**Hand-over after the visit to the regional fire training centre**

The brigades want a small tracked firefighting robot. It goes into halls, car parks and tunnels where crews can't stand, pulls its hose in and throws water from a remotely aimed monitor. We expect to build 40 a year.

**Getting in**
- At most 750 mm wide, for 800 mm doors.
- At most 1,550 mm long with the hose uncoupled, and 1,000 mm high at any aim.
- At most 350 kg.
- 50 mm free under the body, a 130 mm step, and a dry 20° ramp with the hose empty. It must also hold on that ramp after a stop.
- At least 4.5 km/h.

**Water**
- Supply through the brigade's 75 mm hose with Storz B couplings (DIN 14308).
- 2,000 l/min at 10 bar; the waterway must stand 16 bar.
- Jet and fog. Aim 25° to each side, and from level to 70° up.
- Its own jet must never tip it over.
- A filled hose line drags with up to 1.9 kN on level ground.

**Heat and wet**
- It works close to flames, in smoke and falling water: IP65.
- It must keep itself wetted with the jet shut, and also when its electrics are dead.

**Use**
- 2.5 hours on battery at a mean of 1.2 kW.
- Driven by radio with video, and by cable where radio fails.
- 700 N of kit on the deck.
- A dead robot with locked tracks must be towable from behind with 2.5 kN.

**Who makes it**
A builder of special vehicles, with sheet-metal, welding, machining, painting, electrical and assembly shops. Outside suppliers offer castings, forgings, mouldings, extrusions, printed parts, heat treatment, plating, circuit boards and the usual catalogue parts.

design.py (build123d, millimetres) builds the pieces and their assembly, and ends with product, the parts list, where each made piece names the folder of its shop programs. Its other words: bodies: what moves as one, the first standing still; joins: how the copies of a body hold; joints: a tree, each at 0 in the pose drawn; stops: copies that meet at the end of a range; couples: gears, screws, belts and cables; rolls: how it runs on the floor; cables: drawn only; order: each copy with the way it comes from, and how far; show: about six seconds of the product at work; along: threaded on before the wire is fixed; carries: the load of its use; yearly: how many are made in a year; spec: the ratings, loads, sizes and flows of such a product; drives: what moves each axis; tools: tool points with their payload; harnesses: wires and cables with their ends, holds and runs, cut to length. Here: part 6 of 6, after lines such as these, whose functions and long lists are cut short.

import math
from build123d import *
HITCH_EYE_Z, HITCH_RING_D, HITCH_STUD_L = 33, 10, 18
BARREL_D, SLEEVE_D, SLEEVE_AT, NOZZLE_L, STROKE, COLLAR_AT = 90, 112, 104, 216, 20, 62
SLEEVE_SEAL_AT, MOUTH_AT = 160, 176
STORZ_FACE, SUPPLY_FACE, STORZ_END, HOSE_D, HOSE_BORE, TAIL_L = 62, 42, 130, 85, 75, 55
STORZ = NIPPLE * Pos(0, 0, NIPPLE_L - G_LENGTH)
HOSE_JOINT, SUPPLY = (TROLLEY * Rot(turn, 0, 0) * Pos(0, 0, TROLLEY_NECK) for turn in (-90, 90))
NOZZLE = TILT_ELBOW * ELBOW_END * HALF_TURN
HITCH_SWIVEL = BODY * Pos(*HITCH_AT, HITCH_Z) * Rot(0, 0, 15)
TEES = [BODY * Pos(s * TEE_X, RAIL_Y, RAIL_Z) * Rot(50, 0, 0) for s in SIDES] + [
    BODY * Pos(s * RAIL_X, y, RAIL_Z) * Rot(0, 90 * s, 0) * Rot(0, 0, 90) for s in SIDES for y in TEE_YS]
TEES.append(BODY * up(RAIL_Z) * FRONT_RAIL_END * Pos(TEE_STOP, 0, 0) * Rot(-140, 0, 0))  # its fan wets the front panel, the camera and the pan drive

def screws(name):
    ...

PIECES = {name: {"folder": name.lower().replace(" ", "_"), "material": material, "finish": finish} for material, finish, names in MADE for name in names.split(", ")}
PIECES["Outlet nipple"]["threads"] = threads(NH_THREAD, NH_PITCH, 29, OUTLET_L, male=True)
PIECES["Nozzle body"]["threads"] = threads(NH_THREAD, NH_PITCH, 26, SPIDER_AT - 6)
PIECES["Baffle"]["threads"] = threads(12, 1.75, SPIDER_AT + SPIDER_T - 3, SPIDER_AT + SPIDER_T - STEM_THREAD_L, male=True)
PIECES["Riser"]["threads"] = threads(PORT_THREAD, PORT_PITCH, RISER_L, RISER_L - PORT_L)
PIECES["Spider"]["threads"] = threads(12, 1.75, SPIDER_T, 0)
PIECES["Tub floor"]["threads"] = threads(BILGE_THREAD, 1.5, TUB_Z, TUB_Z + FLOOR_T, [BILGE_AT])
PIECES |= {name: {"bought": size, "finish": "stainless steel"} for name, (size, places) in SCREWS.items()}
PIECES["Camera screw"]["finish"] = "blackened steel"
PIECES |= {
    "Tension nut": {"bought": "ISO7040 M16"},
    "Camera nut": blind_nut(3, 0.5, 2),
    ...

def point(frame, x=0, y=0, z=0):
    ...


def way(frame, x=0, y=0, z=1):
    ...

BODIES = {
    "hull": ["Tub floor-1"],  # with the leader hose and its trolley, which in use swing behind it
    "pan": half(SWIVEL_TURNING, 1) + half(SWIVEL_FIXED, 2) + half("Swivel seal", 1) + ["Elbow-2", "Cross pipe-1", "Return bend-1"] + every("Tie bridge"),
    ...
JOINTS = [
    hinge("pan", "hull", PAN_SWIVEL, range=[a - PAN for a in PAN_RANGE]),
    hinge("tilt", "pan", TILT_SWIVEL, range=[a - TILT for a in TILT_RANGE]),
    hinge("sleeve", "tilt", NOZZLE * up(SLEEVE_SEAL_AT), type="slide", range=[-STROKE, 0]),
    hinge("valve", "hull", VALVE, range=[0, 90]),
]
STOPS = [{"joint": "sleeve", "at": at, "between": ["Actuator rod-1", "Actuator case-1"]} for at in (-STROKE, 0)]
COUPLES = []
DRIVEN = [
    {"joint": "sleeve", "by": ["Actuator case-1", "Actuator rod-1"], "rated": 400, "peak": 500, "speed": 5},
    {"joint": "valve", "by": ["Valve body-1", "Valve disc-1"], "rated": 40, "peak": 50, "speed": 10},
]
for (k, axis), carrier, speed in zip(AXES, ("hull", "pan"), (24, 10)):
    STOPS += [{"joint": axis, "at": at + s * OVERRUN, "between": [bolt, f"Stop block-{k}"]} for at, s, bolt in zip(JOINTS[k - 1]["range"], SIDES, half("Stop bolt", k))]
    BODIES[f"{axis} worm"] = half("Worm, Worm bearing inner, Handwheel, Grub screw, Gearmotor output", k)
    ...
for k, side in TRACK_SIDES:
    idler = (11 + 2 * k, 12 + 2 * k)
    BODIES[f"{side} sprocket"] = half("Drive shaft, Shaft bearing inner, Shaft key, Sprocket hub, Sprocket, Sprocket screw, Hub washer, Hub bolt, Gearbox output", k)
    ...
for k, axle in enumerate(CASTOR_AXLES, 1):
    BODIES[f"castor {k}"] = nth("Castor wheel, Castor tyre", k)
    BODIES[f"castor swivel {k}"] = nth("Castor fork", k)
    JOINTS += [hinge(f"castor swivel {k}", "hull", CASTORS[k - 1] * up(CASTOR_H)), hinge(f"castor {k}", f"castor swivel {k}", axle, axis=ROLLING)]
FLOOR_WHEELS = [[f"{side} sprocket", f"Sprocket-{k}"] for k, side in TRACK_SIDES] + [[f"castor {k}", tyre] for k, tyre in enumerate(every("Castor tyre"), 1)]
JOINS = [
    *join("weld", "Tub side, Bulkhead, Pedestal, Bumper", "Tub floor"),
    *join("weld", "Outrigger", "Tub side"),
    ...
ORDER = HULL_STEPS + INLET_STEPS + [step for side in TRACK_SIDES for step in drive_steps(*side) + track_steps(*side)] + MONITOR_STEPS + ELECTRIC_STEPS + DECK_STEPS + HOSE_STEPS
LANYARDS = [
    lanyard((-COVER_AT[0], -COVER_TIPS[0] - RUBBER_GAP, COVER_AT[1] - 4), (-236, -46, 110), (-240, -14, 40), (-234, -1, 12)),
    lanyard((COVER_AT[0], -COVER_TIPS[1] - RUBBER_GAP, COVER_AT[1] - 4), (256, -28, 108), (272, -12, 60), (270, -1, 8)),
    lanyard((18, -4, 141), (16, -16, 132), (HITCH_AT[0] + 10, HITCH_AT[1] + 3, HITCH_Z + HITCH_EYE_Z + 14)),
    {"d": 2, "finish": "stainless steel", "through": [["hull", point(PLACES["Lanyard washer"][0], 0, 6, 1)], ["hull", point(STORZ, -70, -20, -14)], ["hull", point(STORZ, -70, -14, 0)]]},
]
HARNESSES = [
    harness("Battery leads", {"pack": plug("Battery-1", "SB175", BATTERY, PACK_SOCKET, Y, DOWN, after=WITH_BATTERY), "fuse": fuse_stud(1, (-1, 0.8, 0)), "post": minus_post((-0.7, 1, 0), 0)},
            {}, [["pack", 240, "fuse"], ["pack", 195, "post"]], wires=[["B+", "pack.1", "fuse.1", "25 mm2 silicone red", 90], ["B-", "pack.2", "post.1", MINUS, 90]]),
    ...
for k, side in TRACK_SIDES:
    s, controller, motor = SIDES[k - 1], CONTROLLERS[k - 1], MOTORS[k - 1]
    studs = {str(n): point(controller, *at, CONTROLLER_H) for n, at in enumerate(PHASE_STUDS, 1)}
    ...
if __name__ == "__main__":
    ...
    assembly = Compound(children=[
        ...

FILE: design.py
        *screws("Receiver screw"),  # Receiver screw
        *screws("Panel screw"),  # Panel screw
        *screws("Battery screw"),  # Battery screw
        *screws("Plate screw"),  # Plate screw
        *screws("Board screw"),  # Board screw
        *screws("Unit screw"),  # Unit screw
        *screws("Bridge screw"),  # Bridge screw
        *screws("Front camera screw"),  # Front camera screw
        *screws("Socket screw"),  # Socket screw
        *screws("Knob screw"),  # Knob screw
        *screws("Cover screw"),  # Cover screw
        *screws("Roof screw"),  # Roof screw
        *screws("Side screw"),  # Side screw
    ])

NOZZLE_TIP = point(NOZZLE, z=NOZZLE_L)

product = {
    "name": "Tracked firefighting robot",
    "yearly": 40,
    "pieces": PIECES,
    "bodies": BODIES,
    "joins": JOINS,
    "joints": JOINTS,
    "stops": STOPS,
    "couples": COUPLES,
    "drives": DRIVEN,
    "rolls": {"along": [0, 1, 0], "wheels": FLOOR_WHEELS},
    "tools": [{"on": "Baffle-1", "at": NOZZLE_TIP, "payload_kg": 1.5}],  # the water in nozzle and elbow
    "carries": [{"on": ["Tread plate-1"], "newtons": 700}],
    "cables": LANYARDS,
    "harnesses": HARNESSES,
    "order": ORDER,
    "show": [
        {"move": {"valve": 90}, "seconds": 0.5},
        {"move": {"roll": 400}, "seconds": 1.5},
        {"move": {"pan": 36, "tilt": 45, "valve": 0}, "seconds": 1.5},
        {"move": {"pan": -20, "tilt": 10, "sleeve": -STROKE}, "seconds": 1.5},
        {"move": {"roll": 0, "pan": 0, "tilt": 0, "sleeve": 0}, "seconds": 1.5},
    ],
    "spec": {
        "grams": 348000,  # 339 kg estimated for the robot with ballast and cables, 9 kg for hose and trolley
        "volts": 48,
        "watts": 4400,
        "ip": 65,
        "run_hours": 2.5,  # at a mean of 1.2 kW
        "flows": [{"of": "water", "bar": 10, "in": point(SUPPLY, z=SUPPLY_FACE), "out": point(NOZZLE, 40, 0, MOUTH_AT + 16), "open": {"valve": 0}, "shut": {"valve": 90}},
                  {"of": "water", "bar": 10, "in": point(SUPPLY, z=SUPPLY_FACE), "out": point(TEES[-1], 22), "open": {"valve": 90}}],  # the cooling spray, with the jet shut off
        "loads": [
            {"on": "Nozzle body-1", "newtons": 1500, "way": way(NOZZLE, z=-1), "at": point(NOZZLE, z=COLLAR_AT)},  # reaction of 2,000 l/min at 10 bar
            {"on": "Storz inlet-1", "newtons": 1900, "way": [0, -1, 0], "at": point(STORZ, z=STORZ_FACE)},  # drag of the filled hose
            {"on": "Hitch swivel-1", "newtons": 2500, "way": [0, -1, 0], "at": point(HITCH_SWIVEL, z=HITCH_EYE_Z)},  # dragged out with its brakes shut
            {"in": "Main pipe-1", "bar": 16},
            {"on": "Baffle-1", "newtons": 3000, "way": way(NOZZLE), "at": point(NOZZLE, z=MOUTH_AT)},  # 10 bar on the baffle
        ],
    },
}
